# Driverless weeding robot for row crops

**Who needs it, and why**
- Organic beet growers and field research groups. Hand weeding is their largest labour cost, and tractors pack the soil.
- Each robot is ordered by one customer, who will alter it and fit other tools. We expect one a year.

**What it is**
- A self-driving vehicle that follows crop rows, looks for weeds with a camera and hoes between the rows.
- It comes with one hoe, and logs distance free of wheel slip.

**It must fit**
- Rows 500 mm apart. It straddles three, with its wheels midway between rows.
- Headlands 6 m deep, where it turns into the next three rows.
- Tools with ISO 7241-A oil couplers; electronics on 12 V and an ISO 11783 bus.
- A trailer bed of 4.5 x 2.5 m and a door 2.5 m high. Empty mass up to 1,500 kg.

**Targets**
- Carries 250 kg of tools and lifts them 400 mm.
- Drives at 1.8 m/s.
- Climbs a 20% slope loaded, and holds there with power off.
- Works three hours, then is ready again in 15 minutes. There is no mains power at the field.
- 400 mm clear height over the rows.
- All wheels stay on the ground with one on a 100 mm bump.
- Hoes 30 to 60 mm deep, set by hand; follows the ground 70 mm up and down; stays 80 mm off the row lines.
- The hoe bears 1 kN from a stone. A harder hit must not end the day's work.
- The camera sees all three rows.
- Anyone beside it, or the operator with a handset, can stop it within 1 m.

**Conditions**
- Rain, dust, mud and stones; repairs in an ordinary farm workshop.

**Cost**
- A premium product. Cost matters less than easy repair and change.

---

## What the field asks of it

I expect about 1,340 kg dry. Oil, fuel and 250 kg of tools bring it to 1,700 kg.

- **Slope:** 1,700 x 9.81 x (0.196 for the grade + 0.12 for soft soil) = 5.3 kN of pull.
- **Steering at rest:** a loaded rear wheel carries about 6 kN. With grip 0.8 and a contact patch of 65 mm mean radius, that takes 310 N m.
- **Obstacle:** one front wheel stopped dead at 1 m/s gives about 11 kN at the hub, an estimate to be tested.

## Choices that set the layout

| Question | Option | At the brief's limits | Result |
|---|---|---|---|
| Turning | Front wheels steer 45° | A loop into rows 1.5 m away needs 6.2 m of headland | Loses |
| | All four wheels steer 90° | Turns about its middle in 5.4 m, then moves sideways | Chosen |
| Energy | Battery | 15 kW for 3 h is 45 kWh, about 350 kg; 15-minute charging needs 180 kW | Loses |
| | Diesel and oil motors | A can of fuel | Chosen |
| Uneven soil | Rigid frame | A 100 mm bump lifts a wheel | Loses |
| | Rocking front axle | ±5° gives 131 mm between the front wheels | Chosen |
| Tool lift | 600 mm swinging arms | Bar 0.43 m further back; the turn needs 6.1 m | Loses |
| | Upright slide | Bar close behind the frame | Chosen |

Wheelbase is 1,900 mm and track 1,500 mm. The engine sits low between the rear wheels, and the oil tank hangs under the front of the frame.

## A wheel that turns under its own hoses

Each wheel stands centrally under its steering axis, so driving force does not steer it. Hoses looped outside the leg would have to take up half a turn among the leaves. I run them down a hollow spindle from a rotary union instead. The steering motor must then stand beside the axis, 162 mm away, and drive through spur gears.

- **Torque:** 45 N m at 100 bar x 6 in the reducer x 2 in the gears = 540 N m, rated 500 after losses, against 310 needed. The reducer passes 250 N m and is rated 600.
- **Speed:** 180°/s needs 360 rpm x 32 cm³ = 11.5 l/min.
- **Bearings:** two 32014 tapered rollers, about 130 mm apart in effect. The 11 kN obstacle puts about 58 kN on the lower one, whose static rating is well over 100 kN.
- **Spindle:** 11 kN x 560 mm over a 70 mm shaft with a 38 mm bore gives 200 MPa, against 550 for 42CrMo4 quenched and tempered.

There is no steering stop. The sensor reads a full turn and the controller asks for 90° at most.

## Pull, flow and braking

A 225 cm³ motor in each wheel gives 570 N m. Over a 290 mm radius and four wheels that is 7.9 kN. At 1.8 m/s each wheel turns at 59 rpm and takes 13.3 l/min. Four wheels and four steering motors together need 99 l/min, and the pump gives about 100. Spring-applied brakes of 700 N m hold 9.7 kN, against 3.3 kN on the slope.

## The axle pivot and the frame's twist

The axle rocks on an 80 mm pin. A force at one front hub acts 750 mm to the side and 492 mm below, so each kilonewton bends the pin with 0.90 kN m, or 18 MPa. The obstacle gives 196 MPa.

With the axle on its stop, the frame is twisted. Folded channels are weak in torsion, so a closed 100 x 4 mm tube joins the rails.

## Lift and hoe

The 40/25 mm cylinder lifts by pulling: 766 mm² x 16 MPa = 12.3 kN. Tools and carriage weigh about 3.9 kN. The stroke is 500 mm.

The hoe post floats between three flanged rollers, and a gauge wheel sets the depth by a hand crank. A shear bolt guards the hoe. The blade's lever about the foot's pivot is 363 mm and the bolt's is 52 mm, so 2 kN on the blade puts 14 kN on an M10 bolt of class 4.6, which parts at its least strength, 58 mm² x 240 MPa; the bolts as bought must be tried. The shank then sees 2 kN x 303 mm / 1,250 mm³ = 485 MPa, which 42CrMo4 bears only if the plate is bought quenched and tempered. A new bolt must be no stronger.

## Finding the rows, and stopping

Two satellite antennas stand 1,247 mm apart. With position taken at the rear one, an error of 10 mm between them moves the blade by about 10 mm. A trailing spoked wheel logs distance.

Four stop switches and the handset's receiver form one closed chain. Breaking it centres the valves, cuts the tool socket's 12 V, stops the engine and lets the wheel brakes close, without the computer.

## Materials and making

One robot a year pays for no tooling, so most pieces are cut sheet or sawn stock, welded.

| Pieces | Material | Process |
|---|---|---|
| Rails, cross members | S355, galvanised | laser, folding, welding |
| Corner and axle decks, 15 mm | S355 | laser; both bores milled in one set-up to hold 162 mm |
| Torsion tube, pivot pin | S355 | sawn |
| Legs, carriage, tool bars | S355, painted | laser or sawn, welded |
| Spindles, steering gears | 42CrMo4 | turned, milled; gears hobbed and hardened |
| Bearing housings | S355 | turned, milled |
| Pivot bushes, slide blocks | phosphor bronze | turned; milled |
| Oil tank | S235, unpainted inside | laser, folding, welding |
| Hoe shank; blade | 42CrMo4; 450 HB wear steel | laser; edges ground |
| Camera post and boom | aluminium 6063-T6 | sawn profile |

Sheet too thin for a thread carries weld nuts, plugged during galvanising; tapped holes in galvanised pieces are run clean afterwards.

**Bought:** the 31.3 kW engine, pumps, valves, motors, reducers, unions, cylinder, wheels, computers and sensors.

## Hoses, cables, assembly and service

Work hoses arch up from the valve bank; those to the front lie across the cross members and keep a loop for the axle's rocking. One sensor lead passes through each spindle and twists with it. Seven small control nodes share the bus.

Frame, axle, legs and tank are welded and coated first. The axle goes on its pin, then the steering columns, legs and wheels. Tank, engine and valves follow, then hitch, tools and electronics. The steering gear hangs on two long screws while its spindle goes in or out from below. The tank has a hatch and a drain plug, and the axle pivot, steering bearings and hitch slides have grease nipples.

## Check against the brief

- **Rows, 12 V, couplers:** met: track 1,500 mm, 12 V battery, ISO 7241-A.
- **ISO 11783 bus:** to be tested with a tool. The implement socket stands beside the oil couplers, at the end of the bus, and terminates it when no tool is plugged in. The stop chain cuts its 12 V feed too. The stop relays bear 30 A and already serve fuses of 15 and 5 A, which leaves 10 A for the socket. The alternator can spare that: valves 7 A, engine solenoid 1.2 A, computers 12.4 A and nodes 1 A take about 22 of its 60 A. The socket's pins would carry more, but a tool that draws over 10 A is not served. Has the buyer one? It needs relays of its own.
- **Headland 6 m:** met, 5.4 m with tools raised.
- **Trailer and door:** met, about 3.67 x 2.23 x 2.26 m.
- **Mass 1,500 kg:** to be weighed. The budget is 1,250 kg, but the pieces add up to about 1,340 kg, and oil and fuel bring that to 1,450 kg. Hoses and cables are not among the pieces and must be added before release.
- **250 kg, lifted 400 mm:** lift met, 500 mm. The mast's stress under that load must still be worked out.
- **1.8 m/s; 20% slope:** met by calculation; driving alone takes 53 of the 100 l/min.
- **Three hours:** to be tested. The 15 l tank allows about 15 kW on average. Refilling takes minutes.
- **400 mm over the rows:** met on the row lines, 490 mm under the drain plug. The wheel motors end 38 mm from the outer rows, about 230 mm up, and will brush broad leaves. There the 400 mm is missed: does the buyer accept that, or should I look for shorter motors and redraw the legs?
- **100 mm bump:** met, 131 mm.
- **Hoe depth:** met, 27 to 115 mm.
- **Ground following:** the travel is there, 81 mm down and 119 mm up. Whether the hoe's own weight keeps it in hard soil is to be tested.
- **80 mm off the rows:** to be tested. The blade runs 131 mm from the nearer row, but the end of the gauge wheel's bolt only 98 mm, which leaves 18 mm for steering error. First the hoe must move 30 mm toward the middle row, which leaves 48 mm.
- **1 kN stone:** met, 242 MPa in the shank against 750 for such plate. A harder hit costs one bolt.
- **Camera:** to be tested. From 1.64 m up, a 4.8 mm lens sees about 1.6 m if the sensor is 4.8 mm wide. It looks behind the hoe, so it maps weeds for the next pass and cannot guide this one. Nothing looks ahead, so the robot follows only recorded rows: are there records, or must I add a front camera?
- **Stop within 1 m:** to be tested. Loaded, down a 20% slope, the brakes take 0.43 m; radio, relays and valves must together act within 0.3 s.
- **Weather and farm repair:** to be tested. The laptop is sheltered only with its case shut, so that case has a filter fan in one end and an exit filter in the other. The fan's cover is 104 mm across and would stand over a wall of 103 mm, so the case is 125 mm deep below its lid. Whether they keep a shut-in laptop cool is to be tested.
- **Cost:** not costed.

One more weak spot: the pivot pin yields at about 18 kN. Hitting a fixed obstacle with one front wheel at full speed could bend it (20 kN). It must grow to 90 mm, with its bushes and tube: 250 MPa against 315.

The buyer's answers about the leaves, row records and tool current hold up the release of the model that follows.

design.py (build123d, millimetres) builds the pieces and their assembly, and ends with product, the parts list, where each made piece names the folder of its shop programs. Its other words: bodies: what moves as one, the first standing still; joins: how the copies of a body hold; joints: a tree, each at 0 in the pose drawn; stops: copies that meet at the end of a range; couples: gears, screws, belts and cables; rolls: how it runs on the floor; cables: drawn only; order: each copy with the way it comes from, and how far; show: about six seconds of the product at work; along: threaded on before the wire is fixed; digs: goes into the ground; yearly: how many are made in a year; spec: the ratings, loads, sizes and flows of such a product; drives: what moves each axis; tools: tool points with their payload; tolerances: datums, sizes and fits that matter, by piece. Part 1 of 7:

FILE: design.py
"""Autonomous weeding robot: diesel-hydraulic, four wheels driven and steered, with a lifting hitch.

It drives toward -x. The rocking axle is in front, the engine and the hitch are at the rear.
"Near" is the -y side. Wheel modules are numbered front near, front far, rear near, rear far.
"""

from functools import cache
from math import acos, atan2, cos, degrees, hypot, pi, radians, sin, tan
from typing import NamedTuple

from build123d import *


CUT = Mode.SUBTRACT
PITCH = {3: 0.5, 4: 0.7, 5: 0.8, 6: 1, 8: 1.25, 10: 1.5, 12: 1.75, 14: 2, 16: 2, 18: 1.5, 22: 1.5, 27: 2}  # M18 x 1.5, M22 x 1.5 and M27 x 2: oil ports
CLEAR = {3: 3.4, 4: 4.5, 5: 5.5, 6: 6.6, 8: 9, 10: 11, 12: 13.5, 14: 15.5, 16: 17.5}
WAY = {"x": Vector(1, 0, 0), "y": Vector(0, 1, 0), "z": Vector(0, 0, 1)}
CENTRE = [(0, 0)]


class Tap(NamedTuple):
    """Threads of one size along an axis, entered at start."""

    d: float
    points: list
    axis: str
    start: float
    end: float
    blind: bool = False
    male: bool = False
    fine: float = 0

    @property
    def pitch(self):
        return self.fine or PITCH[self.d]


# ---------------------------------------------------------------- patterns


def ring(r, count, start=0):
    return [(r * cos(radians(start + 360 * k / count)), r * sin(radians(start + 360 * k / count))) for k in range(count)]


def grid(us, vs):
    return [(u, v) for u in us for v in vs]


def both(v):
    return (-v, v)


def shift(points, du, dv=0):
    return [(u + du, v + dv, *radius) for u, v, *radius in points]


def spin(points, angle):
    c, s = cos(radians(angle)), sin(radians(angle))
    return [(u * c - v * s, u * s + v * c, *radius) for u, v, *radius in points]


# ---------------------------------------------------------------- sketches and features
# A sketch across "x" is drawn in (y, z), across "y" in (x, z), across "z" in (x, y).


def across(axis, at):
    return {"x": Plane.YZ.offset(at), "y": Plane.XZ.offset(-at), "z": Plane.XY.offset(at)}[axis]


def outline(points):
    """A closed outline; a third number rounds that corner."""
    with BuildSketch() as sketch:
        Polygon(*[p[:2] for p in points], align=None)
        for p in points:
            if len(p) == 3:
                fillet(sketch.vertices().sort_by_distance((*p[:2], 0))[0], p[2])
    return sketch.sketch


def rect(us, vs, r=0):
    corner = (r,) if r else ()
    return outline([(us[0], vs[0], *corner), (us[1], vs[0], *corner), (us[1], vs[1], *corner), (us[0], vs[1], *corner)])


def circles(d, points=CENTRE):
    with BuildSketch() as sketch:
        with Locations(*points):
            Circle(d / 2)
    return sketch.sketch


def hexagon(flats, points=CENTRE):
    with BuildSketch() as sketch:
        with Locations(*points):
            RegularPolygon(flats / 2, 6, major_radius=False)
    return sketch.sketch


def slot(length, width, centre, angle=0):
    with BuildSketch() as sketch:
        with Locations(centre):
            SlotOverall(length, width, rotation=angle)
    return sketch.sketch


def box_section(w, h, wall, r):
    with BuildSketch() as sketch:
        RectangleRounded(w, h, r)
        RectangleRounded(w - 2 * wall, h - 2 * wall, r - wall, mode=CUT)
    return sketch.sketch


def folded(path, t, r):
    """The section of a sheet with square bends of inside radius r; the metal lies left of the path."""
    ways = [(Vector(*b) - Vector(*a)).normalized() for a, b in zip(path, path[1:])]
    lefts = [Vector(-w.Y, w.X) * t for w in ways]
    right, left = [path[0]], [tuple(Vector(*path[0]) + lefts[0])[:2]]
    for k, corner in enumerate(path[1:-1]):
        turns_left = ways[k].cross(ways[k + 1]).Z > 0
        right.append((*corner, r + t * turns_left))
        left.append((*tuple(Vector(*corner) + lefts[k] + lefts[k + 1])[:2], r + t * (not turns_left)))
    return outline([*right, path[-1], tuple(Vector(*path[-1]) + lefts[-1])[:2], *left[::-1]])


def pad(sketch, axis, start, end, mode=Mode.ADD):
    extrude(across(axis, min(start, end)) * sketch, abs(end - start), dir=WAY[axis], mode=mode)


def block(xs, ys, zs, r=0, mode=Mode.ADD):
    pad(rect(xs, ys, r), "z", *zs, mode)


def boss(d, points, axis, start, end):
    pad(circles(d, points), axis, start, end)


def holes(d, points, axis, start, end):
    pad(circles(d, points), axis, start, end, CUT)


def turned(profile, axis="z", mode=Mode.ADD):
    """Revolves a profile of (radius, height) about an axis through the origin."""
    plane = Plane(origin=(0, 0, 0), x_dir=WAY["y" if axis == "x" else "x"], z_dir=WAY["y" if axis == "x" else "x"].cross(WAY[axis]))
    revolve(plane * outline(profile), Axis((0, 0, 0), WAY[axis]), mode=mode)


def wire(d, start, end):
    span = Vector(end) - Vector(start)
    extrude(Plane(origin=start, z_dir=span) * circles(d), span.length)


def core_depth(tap):
    """How deep a blind thread is drilled."""
    return abs(tap.end - tap.start) + 3 * tap.pitch


def threaded(taps):
    for tap in taps:
        (boss if tap.male else holes)(tap.d, tap.points, tap.axis, tap.start, tap.end)
        if tap.blind:
            inward = 1 if tap.end > tap.start else -1
            holes(tap_drill(tap), tap.points, tap.axis, tap.start, tap.start + inward * core_depth(tap))


def cleared(rows):
    """Clearance holes in thin sheet; a weld nut behind each carries the thread."""
    for row in rows:
        holes(CLEAR[row.d], row.points, row.axis, row.start, row.end)


def tap_drill(tap):
    return round(tap.d - tap.pitch + 0.01, 1)


def seats(points, axis, at, sign=1):
    """Places on a face, their z pointing out of it."""
    plane = across(axis, at)
    return [Plane(origin=plane.from_local_coords(p), x_dir=plane.x_dir, z_dir=WAY[axis] * sign).location for p in points]


def within(frames, places):
    return [frame * place for frame in frames for place in places]


# ---------------------------------------------------------------- main sizes

WHEELBASE, TRACK, HUB_Z = 1900, 1500, 290
AXLE_X, WHEEL_Y = WHEELBASE / 2, TRACK / 2
NOSE_X, TAIL_X, RAIL_Y = -710, 1300, 875
FRAME_BOTTOM, FRAME_TOP = 720, 840
FRAME_Z, FRAME_HALF = (FRAME_BOTTOM + FRAME_TOP) / 2, (FRAME_TOP - FRAME_BOTTOM) / 2
DECK_T = 15
DECK_Z = FRAME_TOP + DECK_T
CORNERS = [Pos(x, y, 0) * Rot(0, 0, 180 * (y > 0)) for x, y in grid(both(AXLE_X), both(WHEEL_Y))]
COLUMNS = [Pos(x, y, 0) * Rot(0, 0, 180 * (x > 0)) for x, y in grid(both(AXLE_X), both(WHEEL_Y))]
HUB = Pos(0, 0, HUB_Z) * Rot(90, 0, 0)  # z points out of the wheel
HUBS = [corner * HUB for corner in CORNERS]

# ---------------------------------------------------------------- wheel, in the hub's frame

TYRE_R, TYRE_HALF, LUGS = HUB_Z, 80, 18  # 6.5/80-12
BEAD_R, BEAD_HALF, RIM_R = 152.4, 63.5, 169.5  # rim 5.00 x 12
HUB_FACE, HUB_PILOT, DISC_T = 37, 94, 5
STUDS = ring(70, 5, 90)  # five M14 on a circle of 140
RIM_HOLES, HUB_CAP_FLATS, HUB_CAP_Z = ring(62, 5, 126), 68, (62, 80)
SIDEWALL_RIB_D, SIDEWALL_RIB_WIDTH = 448, 8
PULSE_TEETH, PULSE_R, PULSE_DEPTH, PULSE_T = 100, 120, 12, 3
RIM_FACE = HUB_FACE + PULSE_T
MOTOR_SHOULDER, MOTOR_FACE, MOTOR_PILOT, MOTOR_FLAT = -40, -100, 140, 58
MOTOR_BOLTS = ring(85, 6, 30)
MOTOR_PORTS = grid(both(22), [-160])
PICKUP_T, PICKUP_GAP = 4, 1.5
PICKUP_SCREWS = grid(both(42), [88])
PICKUPS = [spin([(0, PULSE_R - PULSE_DEPTH / 2)], a)[0] for a in both(5.25 * 180 / PULSE_TEETH)]  # a quarter of a tooth out of phase
PICKUP_TIP, PICKUP_END = HUB_FACE - PICKUP_GAP, -55
PORT_DEPTH, MAIN_PORT_DEPTH, HOSE_END_LENGTH = 14, 20, 70
MOTOR_DRAIN, MOTOR_DRAIN_TOP = (0, -178), MOTOR_FLAT + 10
MOTOR_BACK, BRAKE_D, BRAKE_END = -185, 112, -205  # the brake's spring cover


def make_tyre():
    half = [(BEAD_R, BEAD_HALF), (RIM_R + 1, BEAD_HALF), (185, TYRE_HALF - 3, 25), (232, TYRE_HALF, 60), (262, 66, 25)]
    room = [(BEAD_R, BEAD_HALF - 12), (RIM_R + 4, BEAD_HALF - 11), (190, 68, 20), (230, 70, 50), (254, 58, 20)]
    tread = [(240, 40), (240, TYRE_HALF + 2), (281, TYRE_HALF + 2, 6)]
    whole = lambda side, crown: [*side, (crown, 0, 120), *[(p[0], -p[1], *p[2:]) for p in side[::-1]]]
    with BuildPart() as lug:
        with BuildSketch(Plane.YZ.offset(-215)):
            with BuildLine():
                ThreePointArc((-11, 85), (-32, 35), (-76, -2))
                Line((-76, -2), (-66, -16))
                ThreePointArc((-66, -16), (-14, 26), (12, 85))
                Line((12, 85), (-11, 85))
            make_face()
        extrude(amount=-85)
        turned(whole(tread, TYRE_R + 0.97), mode=Mode.INTERSECT)
    with BuildPart() as part:
        turned(whole(half, 271))
        for s in (-1, 1):
            pad(circles(SIDEWALL_RIB_D) - circles(SIDEWALL_RIB_D - 2 * SIDEWALL_RIB_WIDTH), "z", s * (TYRE_HALF - 5), s * (TYRE_HALF + 1))
        for k in range(LUGS):
            add(lug.part, rotation=(0, 0, 360 * k / LUGS))
            add(mirror(lug.part, Plane.XY, mode=Mode.PRIVATE), rotation=(0, 0, 360 * (k + 0.5) / LUGS))
        turned(whole(room, 261), mode=CUT)
    return part.part


def make_rim():
    lip = [(RIM_R, 74), (RIM_R - 3, 74), (RIM_R - 5, 66.5), (BEAD_R - 3, 66.5, 3), (BEAD_R - 3, 44), (133, 34)]
    seat = [(136, 32), (BEAD_R, 42), (BEAD_R, BEAD_HALF), (RIM_R - 2, BEAD_HALF)]
    side = seat + lip
    with BuildPart() as part:
        turned([*side, *[(p[0], -p[1], *p[2:]) for p in side[::-1]]])
        turned([(HUB_PILOT / 2 + 0.2, RIM_FACE), (88, RIM_FACE), (102, 54, 12), (128, 54, 10), (129, 24), (134, 24), (133, 59, 14), (100, 59, 16), (86, RIM_FACE + DISC_T), (HUB_PILOT / 2 + 0.2, RIM_FACE + DISC_T)])
        holes(CLEAR[14], STUDS + RIM_HOLES, "z", RIM_FACE, RIM_FACE + DISC_T)
        wire(9, (141, 0, 36), (132, 0, 68))  # air valve
    return part.part


def make_toothed_ring():
    step, root = 360 / PULSE_TEETH, PULSE_R - PULSE_DEPTH
    tooth = spin([(root, 0), (PULSE_R, 0)], -step / 4) + spin([(PULSE_R, 0), (root, 0)], step / 4)
    with BuildPart() as part:
        pad(outline([p for k in range(PULSE_TEETH) for p in spin(tooth, k * step)]), "z", 0, PULSE_T)
        holes(HUB_PILOT + 0.4, CENTRE, "z", 0, PULSE_T)
        holes(CLEAR[14], STUDS, "z", 0, PULSE_T)
    return part.part


WHEEL_MOTOR_TAPS = [
    Tap(12, MOTOR_BOLTS, "z", MOTOR_FACE, MOTOR_FACE + 24),
    Tap(6, PICKUP_SCREWS, "z", MOTOR_SHOULDER, MOTOR_SHOULDER - 14),
    Tap(18, MOTOR_PORTS, "y", MOTOR_FLAT, MOTOR_FLAT - PORT_DEPTH),
]
WHEEL_SHAFT_TAPS = [Tap(14, STUDS, "z", HUB_FACE, HUB_FACE + 26, male=True)]


def make_wheel_motor():
    with BuildPart() as part:
        turned([(30.05, 20), (56, 20), (62, 12), (62, MOTOR_SHOULDER), (95, MOTOR_SHOULDER), (95, -76), (98, -76), (98, MOTOR_FACE), (MOTOR_PILOT / 2 - 0.05, MOTOR_FACE),
                (MOTOR_PILOT / 2 - 0.05, MOTOR_BACK, 10), (0, MOTOR_BACK), (0, -130.1), (25.05, -130.1), (25.05, -74.1), (66, -74.1), (66, -55.9), (30.05, -55.9)])
        block(both(70), (MOTOR_FLAT, 80), (-190, -130), mode=CUT)
        boss(8, [MOTOR_DRAIN], "y", MOTOR_FLAT, MOTOR_DRAIN_TOP)
        turned([(0, MOTOR_BACK), (BRAKE_D / 2, MOTOR_BACK), (BRAKE_D / 2, BRAKE_END, 4), (0, BRAKE_END)])
        pad(hexagon(19), "z", BRAKE_END - 7, BRAKE_END)  # this screw lets the brake off for towing
        boss(16, PICKUP_SCREWS, "z", MOTOR_SHOULDER - 20, MOTOR_SHOULDER)
        threaded(WHEEL_MOTOR_TAPS)
    return part.part


def make_wheel_motor_shaft():
    with BuildPart() as part:
        turned([(0, 84), (20, 84, 3), (20, HUB_CAP_Z[0]), (HUB_PILOT / 2, HUB_CAP_Z[0], 4), (HUB_PILOT / 2, HUB_FACE), (88, HUB_FACE), (88, 22), (30, 22), (30, -56), (65, -56), (65, -74), (25, -74), (25, -130), (0, -130)])
        pad(hexagon(HUB_CAP_FLATS), "z", *HUB_CAP_Z)  # hub cap
        threaded(WHEEL_SHAFT_TAPS)
    return part.part


def make_pickup_plate():
    with BuildPart() as part:
        pad(outline([(-52, 78, 6), (52, 78, 6), (52, 98, 6), (32, 126, 10), (-32, 126, 10), (-52, 98, 6)]), "z", 0, PICKUP_T)
        holes(CLEAR[6], PICKUP_SCREWS, "z", 0, PICKUP_T)
        holes(12.5, PICKUPS, "z", 0, PICKUP_T)
    return part.part


SPEED_SENSOR_TAPS = [Tap(12, CENTRE, "z", PICKUP_TIP, PICKUP_END, male=True, fine=1)]


def make_speed_sensor():
    with BuildPart() as part:
        threaded(SPEED_SENSOR_TAPS)
    return part.part


HOSE_END_TAPS = [Tap(18, CENTRE, "z", 0, 2 - PORT_DEPTH, male=True)]
DRAIN_HOSE_END_TAPS = [Tap(22, CENTRE, "z", 0, 2 - PORT_DEPTH, male=True)]
MAIN_HOSE_END_TAPS = [Tap(27, CENTRE, "z", 0, 2 - MAIN_PORT_DEPTH, male=True)]


def hose_fitting(taps, flats, bore):
    with BuildPart() as part:
        threaded(taps)
        pad(hexagon(flats), "z", 0, 9)
        boss(flats - 7, CENTRE, "z", 9, 36)
        pad(hexagon(flats - 2), "z", 14, 30)
        boss(flats - 2, CENTRE, "z", 36, HOSE_END_LENGTH)
        holes(bore, CENTRE, "z", -MAIN_PORT_DEPTH, HOSE_END_LENGTH)
    return part.part


def make_hose_end():
    return hose_fitting(HOSE_END_TAPS, 24, 9)


def make_drain_hose_end():
    return hose_fitting(DRAIN_HOSE_END_TAPS, 27, 14)


def make_main_hose_end():
    return hose_fitting(MAIN_HOSE_END_TAPS, 32, 18)


ELBOW_STEM, ELBOW_R, ELBOW_REACH = 34, 18, 62
ELBOW_TIP = (ELBOW_REACH, 0, ELBOW_STEM + ELBOW_R)


def make_hose_elbow():
    with BuildPart() as part:
        with BuildLine(Plane.XZ):
            FilletPolyline((0, 9), (0, ELBOW_TIP[2]), (30, ELBOW_TIP[2]), radius=ELBOW_R)
        with BuildSketch(Plane.XY.offset(9)):
            Circle(7)
        sweep()
        threaded(HOSE_END_TAPS)
        pad(hexagon(24), "z", 0, 9)
        pad(hexagon(22), "z", 14, 30)
        boss(22, [(0, ELBOW_TIP[2])], "x", 28, ELBOW_REACH)
    return part.part


# ---------------------------------------------------------------- wheel leg, about the steering axis; +y is inboard

LEG_HALF, CHEEK_T, LEG_PLATE_T, LEG_TOP_T, NOSE_T, COVER_T = 105, 10, 15, 20, 6, 3  # the plates' thicknesses
LEG_INNER = LEG_HALF - CHEEK_T
ARM_NOSE, LEG_BACK, ARM_BOTTOM, ARM_TOP = -71, 200, 605, 705
ARM_HEIGHT = ARM_TOP - ARM_BOTTOM
LEG_PLATE_Y = -MOTOR_FACE
SPINDLE_Z = 695  # the face on which the spindle's flange sits
SPINDLE_BOLTS, SPINDLE_PILOT = ring(52, 6), 60
WELD_PLAY = 0.2  # of a spigot in a seat that is bored before its plate is welded
COVER_YS, LEG_DRAINS = (-45, 70), grid(both(68), (-38, 158))
CHEEK_TAPS = [Tap(5, grid([0], COVER_YS), "z", 0, 11, blind=True)]


def make_leg_plate():
    with BuildPart() as part:
        pad(outline([(-LEG_HALF, -LEG_HALF, 60), (LEG_HALF, -LEG_HALF, 60), (LEG_HALF, ARM_BOTTOM - HUB_Z), (-LEG_HALF, ARM_BOTTOM - HUB_Z)]), "z", -LEG_PLATE_T, 0)
        holes(MOTOR_PILOT + 0.4, CENTRE, "z", -LEG_PLATE_T, 0)
        holes(CLEAR[12], MOTOR_BOLTS, "z", -LEG_PLATE_T, 0)
        holes(16, PICKUPS, "z", -LEG_PLATE_T, 0)
    return part.part


def make_leg_cheek():
    front, toe = LEG_PLATE_Y + LEG_PLATE_T, HUB_Z - 45 - ARM_BOTTOM
    with BuildPart() as part:
        pad(outline([(ARM_NOSE, 0), (front, 0), (front, toe), (LEG_BACK, toe, 70), (LEG_BACK, ARM_HEIGHT, 15), (ARM_NOSE, ARM_HEIGHT)]), "x", *both(CHEEK_T / 2))
        threaded(CHEEK_TAPS)
    return part.part


def make_leg_top():
    with BuildPart() as part:
        block(both(LEG_INNER), (ARM_NOSE + NOSE_T, LEG_BACK - 15), (-LEG_TOP_T, 0))
        holes(SPINDLE_PILOT, CENTRE, "z", -LEG_TOP_T, 0)
        holes(CLEAR[12], SPINDLE_BOLTS, "z", -LEG_TOP_T, 0)
        holes(8, LEG_DRAINS, "z", -LEG_TOP_T, 0)  # rain runs off through these
    return part.part


def make_leg_nose():
    with BuildPart() as part:
        block(both(LEG_INNER), (0, NOSE_T), (0, ARM_HEIGHT))
    return part.part


COVER_SCREWS = grid(both(LEG_HALF - CHEEK_T / 2), COVER_YS)


def make_leg_cover():
    with BuildPart() as part:
        block(both(LEG_HALF + 2), (ARM_NOSE, LEG_PLATE_Y - 2), (-COVER_T, 0), 3)
        holes(CLEAR[5], COVER_SCREWS, "z", -COVER_T, 0)
    return part.part


# ---------------------------------------------------------------- steering column, about the steering axis; heights are from the floor

MODULE, GEAR_TEETH, PINION_TEETH, BACKLASH, ROOT_FILLET = 4, 54, 27, 0.2, 1.6
CENTRES = MODULE * (GEAR_TEETH + PINION_TEETH) / 2
GEAR_Z, GEAR_FACE, GEAR_HUB = 755, 30, 50
GEAR_BORE, PINION_BORE = 72, 40
GEAR_KEY, PINION_KEY = (20, 12, 45), (12, 8, 40)  # DIN 6885 A: width, height, length
GEAR_KEY_DEPTH, PINION_KEY_DEPTH = (7.5, 4.9), (5, 3.3)  # in the shaft, in the hub
KEY_Z = GEAR_Z + GEAR_HUB / 2
JOURNAL, BEARING_D, BEARING_W, CUP_W = 70, 110, 25, 19  # 32014 X
LOWER_BEARING_Z, UPPER_BEARING_Z = 850, 985  # the back faces of the cones
SPACER_D, SEAL_W, SEAL_Z = 85, 12, 833
SPINDLE_FLANGE_T, SPINDLE_BORE, SPINDLE_TOP, SPINDLE_NECK = 17, 38, 1038, 65
DECK_BORE, HOUSING_D, HOUSING_TOP, HOUSING_FLANGE_T, HOUSING_FLATS, HOUSING_FLANGE_D = 124, 128, 1005, 16, 134, 176
HOUSING_BOLTS = grid(both(54), both(54))
COLLAR_D, COLLAR_SKIRT, COLLAR_WEB = 144, 15, 15
COLLAR_TOP = HOUSING_TOP + COLLAR_WEB
TOP_SEAL_D, TOP_SEAL_W = 80, 8  # keeps rain out of the bearings
CAGE_RODS, CAGE_ROD_D, CAGE_ROD_WALL, CAGE_HEIGHT = ring(59, 4, 45), 14, 2.5, 156
UNION_Z, UNION_FLANGE_T, UNION_HEIGHT = COLLAR_TOP + CAGE_HEIGHT, 12, 86
UNION_PORTS, UNION_PAD = grid([0], (30, 62)), 54
SENSOR_SCREWS, SENSOR_T = grid([0], both(38)), 22
TANG_FLATS, TANG_LENGTH, TANG_PLAY = 52, 14, 0.06  # on the spindle's neck and on the union's rotor
ROTOR_TANG, ROTOR_NIPPLES, ROTOR_END = -36, grid(both(16), [0]), -98
ROTOR_NUT_FLATS, ROTOR_NUT_Z = 18, (-66, -48)  # the hose nuts hang on stems, wholly in the sleeve's windows
DRIVE_SLEEVE_D, DRIVE_SLEEVE_WALL, DRIVE_SLEEVE_RINGS, DRIVE_SLEEVE_BAR = 75, 10, (16, 8), 20  # the lower and the upper ring
DRIVE_SLEEVE_SPAN = UNION_Z + ROTOR_TANG - 0.5 - SPINDLE_TOP
DOWEL_D, DOWEL_AT, DOWEL_IN_HOUSING, DOWEL_IN_COLLAR = 4, [(0, 59.5)], 10, 8  # keeps the steering's zero
DOWEL_HOLE_DEPTH = DOWEL_IN_HOUSING + 1
COLLAR_BOLT_Z, HOUSING_NIPPLE_Z = -8, 930
HOUSINGS = [*COLUMNS[:2], *[Pos(AXLE_X, s * WHEEL_Y, 0) * Rot(0, 0, 90 * s) for s in (-1, 1)]]  # each with its grease nipple toward an open side


def involute_teeth(teeth):
    """Teeth of 20 degrees, the first on +x."""
    pitch_r = MODULE * teeth / 2
    base_r, tip_r, root_r = pitch_r * cos(radians(20)), pitch_r + MODULE, pitch_r - 1.25 * MODULE
    involute = lambda r: tan(acos(min(base_r / r, 1))) - acos(min(base_r / r, 1))
    half = lambda r: degrees((pi * MODULE / 2 - BACKLASH) / (2 * pitch_r) + involute(pitch_r) - involute(r))
    first = max(base_r, root_r)
    radii = [first + (tip_r - first) * k / 5 for k in range(6)]
    point = lambda r, angle: spin([(r, 0)], angle)[0]
    with BuildSketch() as sketch:
        with BuildLine():
            for k in range(teeth):
                mid, step = 360 * k / teeth, 360 / teeth
                for side in (-1, 1):
                    Spline(*[point(r, mid + side * half(r)) for r in radii])
                    if first > root_r:
                        Line(point(root_r, mid + side * half(first)), point(first, mid + side * half(first)))
                ThreePointArc(*[point(tip_r, mid + s * half(tip_r)) for s in (-1, 0, 1)])
                ThreePointArc(point(root_r, mid + half(first)), point(root_r, mid + step / 2), point(root_r, mid + step - half(first)))
        make_face()
        fillet([v for v in sketch.vertices() if hypot(v.X, v.Y) < root_r + 0.01], ROOT_FILLET)
    return sketch.sketch


def gear_blank(teeth, bore, hub_d, rim=0):
    """A rim on the hub carries and centres the seal sleeve until the spindle is in."""
    tip_r, top, seat = MODULE * (teeth + 2) / 2, GEAR_HUB + rim, SPACER_D / 2 + 0.1
    recess = [(seat + 0.5, top), (seat, top - 0.5), (seat, GEAR_HUB)] if rim else []
    return [(bore / 2 + 1, 0), (tip_r, 0), (tip_r, GEAR_FACE), (hub_d / 2, GEAR_FACE), (hub_d / 2, top - 1), (hub_d / 2 - 1, top), *recess, (bore / 2 + 1, GEAR_HUB), (bore / 2, GEAR_HUB - 1), (bore / 2, 1)]


GEAR_RIM = 3
GEAR_BLANK, PINION_BLANK = gear_blank(GEAR_TEETH, GEAR_BORE, 112, GEAR_RIM), gear_blank(PINION_TEETH, PINION_BORE, 70)
# While the spindle goes in or out, the gear hangs by these on two long screws through the housing's bolt holes, which also set its keyway
GEAR_TAPS = [Tap(8, HOUSING_BOLTS[::3], "z", GEAR_FACE, 0)]


def keyed_gear(blank, teeth, bore, key, depth, taps=()):
    with BuildPart() as part:
        turned(blank)
        pad(involute_teeth(teeth), "z", 0, GEAR_HUB + GEAR_RIM, Mode.INTERSECT)
        block((0, bore / 2 + depth[1]), both(key[0] / 2), (0, GEAR_HUB), mode=CUT)
        threaded(taps)
    return part.part


def make_steering_gear():
    return keyed_gear(GEAR_BLANK, GEAR_TEETH, GEAR_BORE, GEAR_KEY, GEAR_KEY_DEPTH, GEAR_TAPS)


def make_steering_pinion():
    return keyed_gear(PINION_BLANK, PINION_TEETH, PINION_BORE, PINION_KEY, PINION_KEY_DEPTH)


def make_key(key):
    with BuildPart() as part:
        pad(slot(key[2], key[0], (0, 0), 90), "x", 0, key[1])
    return part.part


GEAR_SEAT_R, CONE_SEAT_R = GEAR_BORE / 2 - 0.02, JOURNAL / 2 - 0.01  # sliding fits: gear and cones go on by hand
SPINDLE_PILOT_R = (SPINDLE_PILOT - WELD_PLAY) / 2
SPINDLE_THREAD = Tap(JOURNAL, CENTRE, "z", HOUSING_TOP - 2 - SPINDLE_Z, UPPER_BEARING_Z - 4 - SPINDLE_Z, male=True, fine=2)
SPINDLE_PROFILE = [(r, z - SPINDLE_Z) for r, z in [
    (SPINDLE_BORE / 2, SPINDLE_Z - 6), (SPINDLE_PILOT / 2 - 1, SPINDLE_Z - 6), (SPINDLE_PILOT_R, SPINDLE_Z - 5), (SPINDLE_PILOT_R, SPINDLE_Z),
    (64, SPINDLE_Z), (64, SPINDLE_Z + SPINDLE_FLANGE_T), (42, SPINDLE_Z + SPINDLE_FLANGE_T), (42, GEAR_Z), (GEAR_SEAT_R, GEAR_Z),
    (GEAR_SEAT_R, GEAR_Z + GEAR_HUB - 2), (CONE_SEAT_R, GEAR_Z + GEAR_HUB - 1), (CONE_SEAT_R, HOUSING_TOP - 4), (JOURNAL / 2 - 2, HOUSING_TOP - 2),
    (SPINDLE_NECK / 2, HOUSING_TOP - 2), (SPINDLE_NECK / 2, SPINDLE_TOP - 0.5), (SPINDLE_NECK / 2 - 0.5, SPINDLE_TOP), (SPINDLE_BORE / 2, SPINDLE_TOP)]]
RELIEF_R, RELIEF_RAMP, RELIEF_Z = JOURNAL / 2 - 0.5, 3, (LOWER_BEARING_Z + BEARING_W + 3, UPPER_BEARING_Z - BEARING_W - 3)  # between the cones' seats
SPINDLE_RELIEF = [(r, z - SPINDLE_Z) for r, z in [(CONE_SEAT_R, RELIEF_Z[1]), (RELIEF_R, RELIEF_Z[1] - RELIEF_RAMP), (RELIEF_R, RELIEF_Z[0] + RELIEF_RAMP), (CONE_SEAT_R, RELIEF_Z[0])]]
SPINDLE_TAPS = [Tap(12, SPINDLE_BOLTS, "z", 0, SPINDLE_FLANGE_T)]


def make_spindle():
    top = SPINDLE_TOP - SPINDLE_Z
    with BuildPart() as part:
        turned(SPINDLE_PROFILE)
        turned([(JOURNAL, SPINDLE_RELIEF[0][1]), *SPINDLE_RELIEF, (JOURNAL, SPINDLE_RELIEF[-1][1])], mode=CUT)
        pad(slot(GEAR_KEY[2], GEAR_KEY[0], (0, KEY_Z - SPINDLE_Z), 90), "x", GEAR_BORE / 2 - GEAR_KEY_DEPTH[0], GEAR_BORE, CUT)
        for s in (-1, 1):
            pad(rect(both(SPINDLE_NECK), (top - TANG_LENGTH - 0.5, top)), "x", s * TANG_FLATS / 2, s * SPINDLE_NECK, CUT)
        threaded(SPINDLE_TAPS)
    return part.part


SPACER_LENGTH = LOWER_BEARING_Z - GEAR_Z - GEAR_HUB
SPACER_PROFILE = [(JOURNAL / 2 + 1, 0), (SPACER_D / 2, 0), (SPACER_D / 2, SPACER_LENGTH - 2), (SPACER_D / 2 - 1, SPACER_LENGTH), (JOURNAL / 2 + 0.05, SPACER_LENGTH), (JOURNAL / 2 + 0.05, 1)]


def make_seal_sleeve():
    with BuildPart() as part:
        turned(SPACER_PROFILE)
    return part.part


CUP_SEAT_R, SPIGOT_R = BEARING_D / 2 - 0.02, (DECK_BORE - WELD_PLAY) / 2  # the cups' seats are P7
HOUSING_PROFILE = [(r, z - DECK_Z) for r, z in [
    (BEARING_D / 2 + 1, SEAL_Z - 2), (DECK_BORE / 2 - 1, SEAL_Z - 2), (SPIGOT_R, SEAL_Z - 1), (SPIGOT_R, DECK_Z), (HOUSING_FLANGE_D / 2, DECK_Z),
    (HOUSING_FLANGE_D / 2, DECK_Z + HOUSING_FLANGE_T), (HOUSING_D / 2 - 0.05, DECK_Z + HOUSING_FLANGE_T), (HOUSING_D / 2 - 0.05, HOUSING_TOP - 1), (HOUSING_D / 2 - 1, HOUSING_TOP),
    (BEARING_D / 2 + 1, HOUSING_TOP), (CUP_SEAT_R, HOUSING_TOP - 1), (CUP_SEAT_R, UPPER_BEARING_Z - BEARING_W), (50, UPPER_BEARING_Z - BEARING_W),
    (50, LOWER_BEARING_Z + BEARING_W), (CUP_SEAT_R, LOWER_BEARING_Z + BEARING_W), (CUP_SEAT_R, SEAL_Z - 1)]]
HOUSING_TAPS = [Tap(8, [(0, HOUSING_NIPPLE_Z - DECK_Z)], "x", -HOUSING_D / 2, -49, fine=1),
                *[Tap(6, [(0, HOUSING_TOP + COLLAR_BOLT_Z - DECK_Z)], "x", s * HOUSING_D / 2, s * (BEARING_D / 2 - 1)) for s in (-1, 1)]]


def make_bearing_housing():
    with BuildPart() as part:
        turned(HOUSING_PROFILE)
        block(both(HOUSING_FLATS / 2), both(HOUSING_FLATS / 2), (-50, 200), mode=Mode.INTERSECT)
        holes(CLEAR[10], HOUSING_BOLTS, "z", 0, HOUSING_FLANGE_T)
        holes(DOWEL_D, DOWEL_AT, "z", HOUSING_TOP - DECK_Z - DOWEL_HOLE_DEPTH, HOUSING_TOP - DECK_Z)
        threaded(HOUSING_TAPS)
    return part.part


def make_bearing_cone():
    """With its rollers; the back face lies on z = 0."""
    with BuildPart() as part:
        turned([(JOURNAL / 2 + 1.5, 0), (46, 0), (52, 4), (52, BEARING_W - CUP_W), (48, BEARING_W - 2), (43, BEARING_W), (JOURNAL / 2, BEARING_W), (JOURNAL / 2, 1.5)])
    return part.part


def make_bearing_cup():
    with BuildPart() as part:
        turned([(52.03, BEARING_W - CUP_W), (BEARING_D / 2, BEARING_W - CUP_W), (BEARING_D / 2, BEARING_W - 1.5), (BEARING_D / 2 - 1.5, BEARING_W), (48.03, BEARING_W), (48.03, BEARING_W - 2)])
    return part.part


def lip_seal(shaft, bore, width):
    lip, rim = shaft / 2, bore / 2
    with BuildPart() as part:
        turned([(lip, 0), (lip + 2, 0), (lip + 3, 2), (rim, 2), (rim, width), (rim - 2, width), (rim - 2, 4), (lip + 3, 4), (lip, 7)])
    return part.part


def make_shaft_seal():
    return lip_seal(SPACER_D, BEARING_D, SEAL_W)


def make_top_seal():
    return lip_seal(SPINDLE_NECK, TOP_SEAL_D, TOP_SEAL_W)


LOCK_NUT_TAPS = [Tap(JOURNAL, CENTRE, "z", 0, 12, fine=2)]


def make_lock_nut():
    with BuildPart() as part:
        turned([(0, 0), (42.5, 0), (46, 3), (46, 12), (0, 12)])
        for x, y in ring(46.5, 4):
            block((x - 4, x + 4), (y - 4, y + 4), (0, 12), mode=CUT)
        threaded(LOCK_NUT_TAPS)
    return part.part


COLLAR_PROFILE = [(HOUSING_D / 2 + 1, -COLLAR_SKIRT), (COLLAR_D / 2, -COLLAR_SKIRT), (COLLAR_D / 2, COLLAR_WEB - 1), (COLLAR_D / 2 - 1, COLLAR_WEB), (TOP_SEAL_D / 2 + 0.5, COLLAR_WEB),
                  (TOP_SEAL_D / 2, COLLAR_WEB - 1), (TOP_SEAL_D / 2, COLLAR_WEB - TOP_SEAL_W), (SPINDLE_NECK / 2 + 0.5, COLLAR_WEB - TOP_SEAL_W),
                  (SPINDLE_NECK / 2 + 0.5, 0), (HOUSING_D / 2, 0), (HOUSING_D / 2, 1 - COLLAR_SKIRT)]
COLLAR_TAPS = [Tap(8, CAGE_RODS, "z", COLLAR_WEB, 0)]


def make_cage_collar():
    with BuildPart() as part:
        turned(COLLAR_PROFILE)
        holes(CLEAR[6], [(0, COLLAR_BOLT_Z)], "x", *both(COLLAR_D / 2))
        holes(DOWEL_D + 0.03, DOWEL_AT, "z", 0, DOWEL_IN_COLLAR)
        threaded(COLLAR_TAPS)
    return part.part


def round_tube(d, wall, length):
    with BuildPart() as part:
        boss(d, CENTRE, "z", 0, length)
        holes(d - 2 * wall, CENTRE, "z", 0, length)
    return part.part


def make_cage_rod():
    return round_tube(CAGE_ROD_D, CAGE_ROD_WALL, CAGE_HEIGHT)


DRIVE_SLEEVE_WINDOW = (DRIVE_SLEEVE_RINGS[0], DRIVE_SLEEVE_SPAN - DRIVE_SLEEVE_RINGS[1])
DRIVE_SLEEVE_TAPS = [Tap(6, [(0, z)], axis, -DRIVE_SLEEVE_D / 2, -TANG_FLATS / 2) for axis, z in (("x", -TANG_LENGTH / 2), ("y", DRIVE_SLEEVE_SPAN + TANG_LENGTH / 2))]


def make_drive_sleeve():
    """About the spindle's top. Its crossed slots let the union find its own centre; a set screw at each end then takes out the play."""
    r, half = DRIVE_SLEEVE_D / 2, (TANG_FLATS + TANG_PLAY) / 2
    with BuildPart() as part:
        pad(circles(DRIVE_SLEEVE_D) - circles(DRIVE_SLEEVE_D - 2 * DRIVE_SLEEVE_WALL), "z", -TANG_LENGTH, DRIVE_SLEEVE_SPAN + TANG_LENGTH)
        block(both(half), both(r), (-TANG_LENGTH, 0), mode=CUT)
        block(both(r), both(half), (DRIVE_SLEEVE_SPAN, DRIVE_SLEEVE_SPAN + TANG_LENGTH), mode=CUT)
        for s in (-1, 1):  # a window before each hose nut, for the spanner
            pad(rect(both(r), DRIVE_SLEEVE_WINDOW), "x", s * DRIVE_SLEEVE_BAR / 2, s * r, CUT)
        threaded(DRIVE_SLEEVE_TAPS)
    return part.part


UNION_TAPS = [Tap(18, UNION_PORTS, "x", UNION_PAD, UNION_PAD - PORT_DEPTH), Tap(5, SENSOR_SCREWS, "z", UNION_HEIGHT, UNION_HEIGHT - 12)]
UNION_DRAIN, ROTOR_DRAIN = (-77, 0, 30), (0, 19, -62)
STUB_R, STUB_FLAT, SENSOR_HUB_D, SENSOR_HUB_Z = 10, 8, 34, (-2, 12)  # the rotor's stub turns the sensor's hub by its flat


def make_union_body():
    with BuildPart() as part:
        turned([(25.05, 0), (70, 0), (70, UNION_FLANGE_T), (50, UNION_FLANGE_T), (50, UNION_HEIGHT), (25.05, UNION_HEIGHT), (25.05, 70.1), (30.05, 70.1), (30.05, 14.9), (25.05, 14.9)])
        block((40, UNION_PAD), both(16), (UNION_FLANGE_T, UNION_HEIGHT - 6))
        boss(16, [(0, 50)], "x", -45, UNION_DRAIN[0] - 8)  # drain elbow
        boss(14, [UNION_DRAIN[:2]], "z", UNION_DRAIN[2], 50)
        holes(CLEAR[8], CAGE_RODS, "z", 0, UNION_FLANGE_T)
        threaded(UNION_TAPS)
    return part.part


def sensor_stub():
    return circles(2 * STUB_R) - rect((STUB_FLAT, STUB_R + 1), both(STUB_R))


def make_union_rotor():
    shoulder, stub_end = (UNION_HEIGHT + z for z in SENSOR_HUB_Z)
    with BuildPart() as part:
        turned([(0, ROTOR_TANG), (18, ROTOR_TANG), (18, -5), (25, -5), (25, 15), (30, 15), (30, 70), (25, 70), (25, shoulder), (0, shoulder)])
        pad(circles(SPINDLE_NECK) & rect(both(SPINDLE_NECK), both(TANG_FLATS / 2)), "z", ROTOR_TANG, ROTOR_TANG + TANG_LENGTH)
        pad(sensor_stub(), "z", shoulder, stub_end)
        holes(10, CENTRE, "z", ROTOR_TANG, stub_end)  # cable bore
        boss(14, ROTOR_NIPPLES, "z", ROTOR_NUT_Z[1], ROTOR_TANG)
        pad(hexagon(ROTOR_NUT_FLATS, ROTOR_NIPPLES), "z", *ROTOR_NUT_Z)
        boss(17, ROTOR_NIPPLES, "z", ROTOR_END, ROTOR_NUT_Z[0])
        boss(8, [ROTOR_DRAIN[:2]], "z", ROTOR_DRAIN[2], ROTOR_TANG)
    return part.part


def make_angle_sensor():
    room_r, room_top = SENSOR_HUB_D / 2 + 0.1, SENSOR_HUB_Z[1] + 0.1
    with BuildPart() as part:
        turned([(room_r, 0), (58, 0), (58, SENSOR_T, 5), (5, SENSOR_T), (5, room_top), (room_r, room_top)])
        holes(CLEAR[5], SENSOR_SCREWS, "z", 0, SENSOR_T)
        holes(10, SENSOR_SCREWS, "z", SENSOR_T - 6, SENSOR_T)
    return part.part


def make_angle_sensor_hub():
    with BuildPart() as part:
        pad(circles(SENSOR_HUB_D) - sensor_stub(), "z", *SENSOR_HUB_Z)
    return part.part


# ---------------------------------------------------------------- steering drive, about the pinion's axis; heights are from the deck

DRIVES = [*[Pos(-AXLE_X, s * (WHEEL_Y - CENTRES), DECK_Z) * Rot(0, 0, 90 * s) for s in (-1, 1)], *[Pos(AXLE_X + CENTRES, y, DECK_Z) for y in both(WHEEL_Y)]]
REDUCER_RATIO, REDUCER_HALF, REDUCER_FOOT, REDUCER_TOP = 6, 76, 20, 257
REDUCER_BOLTS = grid(both(61), both(61))
SAE_A_PILOT, SAE_A_BOLTS = 82.55, 106.4
STEER_MOTOR_BOLTS, STEER_MOTOR_FLANGE, STEER_MOTOR_TOP = grid([0], both(SAE_A_BOLTS / 2)), 14, 92
STEER_PORTS, STEER_DRAIN = grid(both(20), [0]), (0, -19, STEER_MOTOR_TOP + 30)
REDUCER_RIB, CHEVRON_ZS = (-42, 8), range(118, 167, 24)
PINION_Z = GEAR_Z - DECK_Z
PINION_WASHER_D, PINION_WASHER_T = 54, 6
REDUCER_TAPS = [Tap(12, STEER_MOTOR_BOLTS, "z", REDUCER_TOP, REDUCER_TOP - 22)]
OUTPUT_TAPS = [Tap(12, CENTRE, "z", PINION_Z + 2, PINION_Z + 30)]
STEER_MOTOR_TAPS = [Tap(18, STEER_PORTS, "z", STEER_MOTOR_TOP, STEER_MOTOR_TOP - PORT_DEPTH)]


def flatted(d, flats):
    with BuildSketch() as sketch:
        Circle(d / 2)
        Rectangle(flats, d, mode=Mode.INTERSECT)
    return sketch.sketch


def make_reducer_housing():
    with BuildPart() as part:
        turned([(0, -10), (DECK_BORE / 2 - 1, -10), (SPIGOT_R, -9), (SPIGOT_R, 130), (66, 130), (66, 245), (75, 245), (75, REDUCER_TOP), (0, REDUCER_TOP)])
        block(both(REDUCER_HALF), both(REDUCER_HALF), (0, REDUCER_FOOT), 12)
        block(both(REDUCER_HALF), both(REDUCER_HALF), (130, 237), 12)
        block(REDUCER_RIB, both(REDUCER_HALF), (REDUCER_FOOT, 130))
        for s in (-1, 1):
            pad(rect((28, 64), (142, 200), 5), "y", s * (REDUCER_HALF - 14), s * REDUCER_HALF, CUT)
            seams = [rect(both(REDUCER_HALF), (218, 220)), *[rect((x - 1, x + 1), (130, 218)) for x in REDUCER_RIB]]
            chevrons = [outline(shift([(0, 0), (14, 14), (14, 18), (0, 4), (-14, 18), (-14, 14)], sum(REDUCER_RIB) / 2, z)) for z in CHEVRON_ZS]
            for groove in seams + chevrons:
                pad(groove, "y", s * (REDUCER_HALF - 1), s * REDUCER_HALF, CUT)
        turned([(0, -10), (25.05, -10), (25.05, 44.9), (52, 44.9), (52, 185.1), (22.55, 185.1), (22.55, 247), (SAE_A_PILOT / 2 + 0.03, 247), (SAE_A_PILOT / 2 + 0.03, REDUCER_TOP), (0, REDUCER_TOP)], mode=CUT)
        holes(CLEAR[10], REDUCER_BOLTS, "z", 0, REDUCER_FOOT)
        threaded(REDUCER_TAPS)
    return part.part


def make_reducer_output():
    seat = PINION_BORE / 2 - 0.02
    with BuildPart() as part:
        turned([(0, PINION_Z + 2), (seat - 1, PINION_Z + 2), (seat, PINION_Z + 3), (seat, PINION_Z + GEAR_HUB), (25, PINION_Z + GEAR_HUB), (25, 45), (50, 45), (50, 185), (26, 185), (26, 134.9), (0, 134.9)])
        pad(slot(PINION_KEY[2], PINION_KEY[0], (0, KEY_Z - DECK_Z), 90), "x", PINION_BORE / 2 - PINION_KEY_DEPTH[0], PINION_BORE, CUT)
        threaded(OUTPUT_TAPS)
    return part.part


def make_reducer_sun():
    with BuildPart() as part:
        turned([(0, 135), (25.5, 135), (25.5, 185), (22.5, 185), (22.5, 245), (0, 245)])
        pad(flatted(25, 21), "z", 208, 245, CUT)
    return part.part


def make_steering_motor():
    with BuildPart() as part:
        turned([(0, -6), (SAE_A_PILOT / 2, -6), (SAE_A_PILOT / 2, 0), (67, 0), (67, STEER_MOTOR_FLANGE), (55, STEER_MOTOR_FLANGE), (55, 22), (60, 22), (60, 31), (54, 31), (53, 58, 8), (0, 58)])
        with BuildSketch(Plane.XY.offset(58)):
            RectangleRounded(84, 58, 16)
        extrude(amount=STEER_MOTOR_TOP - 58, taper=10)
        pad(hexagon(13, [STEER_DRAIN[:2]]), "z", 58, STEER_MOTOR_TOP + 10)  # case drain
        boss(10, [STEER_DRAIN[:2]], "z", STEER_MOTOR_TOP + 10, STEER_DRAIN[2])
        holes(26, STEER_MOTOR_BOLTS, "z", STEER_MOTOR_FLANGE, STEER_MOTOR_TOP)
        holes(CLEAR[12], STEER_MOTOR_BOLTS, "z", 0, STEER_MOTOR_FLANGE)
        turned([(0, -6), (12.53, -6), (12.53, 19.9), (28, 19.9), (28, 45.1), (0, 45.1)], mode=CUT)
        threaded(STEER_MOTOR_TAPS)
    return part.part


def make_steering_motor_shaft():
    with BuildPart() as part:
        turned([(0, -10), (12.5, -10), (12.5, 20), (27, 20), (27, 45), (0, 45)])
        pad(flatted(24.96, 20.96), "z", -46, -10)
    return part.part


def washer(d, bore, t):
    with BuildPart() as part:
        boss(d, CENTRE, "z", 0, t)
        holes(bore, CENTRE, "z", 0, t)
    return part.part


def make_pinion_washer():
    return washer(PINION_WASHER_D, CLEAR[12], PINION_WASHER_T)


# ---------------------------------------------------------------- where things stand on the frame

SECOND_X, MIDDLE_X, OUTRIGGER_X, BEARER_Y, STRINGER_Y = -235, 130, 830, 300, 595  # the webs of the inner members
PIVOT_D, PIVOT_Z = 80, 782  # the pin bears 18 kN fore and aft at one front hub
PIVOT_HOLE = [(0, PIVOT_Z - FRAME_Z)]
MAST_X = (-705, 542)
MAST_PAD_T, MAST_FOOT_T, MAST_FOOT_HALF = 10, 8, 65
MAST_BOLTS = grid(both(48), both(48))
BEARER_HOLE_Y = BEARER_Y - 28
BRIDGE_BOLTS = grid(both(58), [0])
ENGINE_X, CRANK_Z = 670, 755  # the flywheel end of the block
MOUNT_XS, RADIATOR_X = (ENGINE_X + 60, ENGINE_X + 340), 1211  # the engine has 20 or more to move on its mounts
RADIATOR_BOLTS = grid(both(20), both(BEARER_HOLE_Y))
TANK_X, TANK_HALF, TANK_BOTTOM, TANK_T, TANK_R, TANK_LID_T = (-645, -290), 840, 517, 3, 4, 4
TANK_BOLTS = grid((TANK_X[0] - 20, TANK_X[1] + 20), both(RAIL_Y - 27))
CASE_TRAY_X, CASE_TRAY_Y, CASE_TRAY_HEIGHT, CASE_TRAY_T, CASE_TRAY_FOOT = (-700, -240), (-765, -365), 45, 3, 28
CASE_TRAY_SCREWS = grid((-678, -264), (CASE_TRAY_Y[0] - 17, CASE_TRAY_Y[1] + 17))
CASE_STAY_LOW, CASE_STAY_HIGH = (-455, 815), (-610, 1095)
STAND_X, STAND_Y = -637, RAIL_Y - 40
STAND_SCREWS = grid(both(61), [0])
STAND_SCREW_Y = RAIL_Y - 26
JUNCTION_XS, JUNCTION_Y = (455, 527), -RAIL_Y + 28
JUNCTION_SCREWS = grid(both(22), [0])
GUARD_T, GUARD_HOLE = 2, 90
GUARD_SCREWS = grid((-90, 40, 250), (-98, 183))  # about the near steering axis
HITCH_BOLTS = grid(both(495), (FRAME_Z - 28, FRAME_Z + 28))
BOX_SCREWS = grid(both(86), [14])
FRONT_BOX, REAR_BOXES = (0, -97), [(-21, -97), (193, -97)]  # about the near steering axis
STOP_AT, STOP_ANGLE = (306, -10), 35
STOP_FOOT_SCREWS = grid(both(22), [28])
MANIFOLD_AT = (-106, -2)
MANIFOLD_FOOT_SCREWS = grid(both(17), [34])

# ---------------------------------------------------------------- frame: folded channels; the origin lies on the back of the web, at mid height

CHANNEL_T, CHANNEL_R, FLANGE = 4, 5, 50  # the rails' section
TONGUE_HALF = FRAME_HALF - 11
RAIL_INNER = RAIL_Y - CHANNEL_T
DECK_EDGE = RAIL_Y - CHANNEL_T - CHANNEL_R


def channel(axis, start, end, toward, tongues=()):
    """A channel along "x" or "y", its flanges pointing toward + or -; at a tongue only the web runs on, into the next channel."""
    path = [(toward * FLANGE, FRAME_HALF), (0, FRAME_HALF), (0, -FRAME_HALF), (toward * FLANGE, -FRAME_HALF)]
    pad(folded(path[::toward], CHANNEL_T, CHANNEL_R), axis, start, end)
    for tip in tongues:
        root = tip + (FLANGE - CHANNEL_T) * (1 if tip == start else -1)
        for s in (-1, 1):
            pad(rect(both(FLANGE), sorted((s * TONGUE_HALF, s * FRAME_HALF))), axis, tip, root, CUT)


def top_flange(d, points):
    return Tap(d, points, "z", FRAME_HALF, FRAME_HALF - CHANNEL_T)


def bottom_flange(d, points):
    return Tap(d, points, "z", -FRAME_HALF, CHANNEL_T - FRAME_HALF)


def rail_nuts(side):
    inboard = -side
    return [top_flange(6, shift(STAND_SCREWS, STAND_X, inboard * (RAIL_Y - STAND_SCREW_Y))),
            bottom_flange(6, [(AXLE_X + x, inboard * (RAIL_Y - WHEEL_Y + y)) for x, y in GUARD_SCREWS if y < 0])]

NEAR_RAIL_TAPS = [bottom_flange(4, [p for x in JUNCTION_XS for p in shift(JUNCTION_SCREWS, x, RAIL_Y + JUNCTION_Y)])]


def rail(side):
    channel("x", NOSE_X, TAIL_X, -side)
    holes(CLEAR[10], [(x, y - side * RAIL_Y) for x, y in TANK_BOLTS if y * side > 0], "z", -FRAME_HALF, 0)
    cleared(rail_nuts(side))


def make_near_rail():
    with BuildPart() as part:
        rail(-1)
        threaded(NEAR_RAIL_TAPS)
    return part.part


def make_far_rail():
    with BuildPart() as part:
        rail(1)
        holes(12, shift(BATTERY_BOLTS[1:], BATTERY_AT[0], BATTERY_AT[1] - RAIL_Y), "z", 0, FRAME_HALF)  # clears the battery bolt's tip
    return part.part


NOSE_NUTS = [top_flange(6, [(x - NOSE_X, y) for x, y in CASE_TRAY_SCREWS[:2]])]
SECOND_NUTS = [top_flange(6, [(x - SECOND_X, y) for x, y in CASE_TRAY_SCREWS[2:]]), Tap(6, [(CASE_STAY_LOW[0], CASE_STAY_LOW[1] - FRAME_Z)], "x", 0, -CHANNEL_T)]


def cross_member(toward):
    channel("y", -RAIL_INNER, RAIL_INNER, toward, both(RAIL_INNER))


def make_nose_member():
    with BuildPart() as part:
        cross_member(1)
        holes(PIVOT_D + 0.3, PIVOT_HOLE, "x", 0, CHANNEL_T)
        cleared(NOSE_NUTS)
    return part.part


def make_second_member():
    with BuildPart() as part:
        cross_member(-1)
        holes(PIVOT_D + 0.3, PIVOT_HOLE, "x", -CHANNEL_T, 0)
        cleared(SECOND_NUTS)
    return part.part


def make_middle_member():
    with BuildPart() as part:
        cross_member(-1)
    return part.part


def make_tail_member():
    with BuildPart() as part:
        cross_member(-1)
        holes(CLEAR[12], shift(HITCH_BOLTS, 0, -FRAME_Z), "x", -CHANNEL_T, 0)
    return part.part


SPINE_T, BACKER_T = 8, 10
TORSION_X, TORSION_D, TORSION_WALL = -50, 100, 4
FILLER_WINDOW, SHEAR_PLATE_DRAINS = (120, 160), grid([-620], both(255))


def tongue(web, toward):
    """The upper corners at a spine's end, where it reaches between a cross member's flanges."""
    return [(web + toward * CHANNEL_T, TONGUE_HALF), (web + toward * FLANGE, TONGUE_HALF), (web + toward * FLANGE, FRAME_HALF)][::toward]


def spine(top, bores=()):
    """In line with a bearer: it takes the front wheels' pull, and its moment, from the pivot back into the frame."""
    with BuildPart() as part:
        pad(outline(top + [(x, -z) for x, z in top[::-1]]), "y", *both(SPINE_T / 2))
        if bores:
            holes(TORSION_D + 0.3, bores, "y", *both(SPINE_T / 2))
    return part.part


def make_front_spine():
    return spine(tongue(NOSE_X, 1) + tongue(SECOND_X, -1))


def make_middle_spine():
    return spine([(SECOND_X, FRAME_HALF), *tongue(MIDDLE_X, -1)], [(TORSION_X, 0)])


def make_shear_plate():
    """Between the lower flanges of the first two cross members and the spines: it leads the pivot pin's thrust and moment into the spines."""
    x, y = TANK_X[1] + FILLER_AT[0], FILLER_AT[1]
    with BuildPart() as part:
        block((NOSE_X + FLANGE, SECOND_X - FLANGE), both(BEARER_Y - SPINE_T / 2), (0, CHANNEL_T))
        block(*[(at - side / 2, at + side / 2) for at, side in zip((x, y), FILLER_WINDOW)], (0, CHANNEL_T), 30, CUT)
        holes(20, SHEAR_PLATE_DRAINS, "z", 0, CHANNEL_T)
    return part.part


def make_torsion_tube():
    """From rail to rail: it takes the frame's twist when the axle lies on a stop."""
    with BuildPart() as part:
        add(round_tube(TORSION_D, TORSION_WALL, 2 * RAIL_INNER))
        holes(20, grid([0], (70, 2 * RAIL_INNER - 70)), "y", *both(TORSION_D / 2))  # the zinc runs in and out here
    return part.part


def make_hitch_backer():
    """Spreads the pull of two hitch bolts over the tail member's web."""
    with BuildPart() as part:
        pad(rect(both(45), both(TONGUE_HALF), 5), "x", -BACKER_T, 0)
        holes(CLEAR[12], [(0, z - FRAME_Z) for _, z in HITCH_BOLTS[:2]], "x", -BACKER_T, 0)
    return part.part


def bearer_nuts(side):
    y = side * (BEARER_HOLE_Y - BEARER_Y)
    return [top_flange(8, shift(BRIDGE_BOLTS, MAST_X[1], y) + [(RADIATOR_X + x, y) for x, _ in RADIATOR_BOLTS[::2]])]
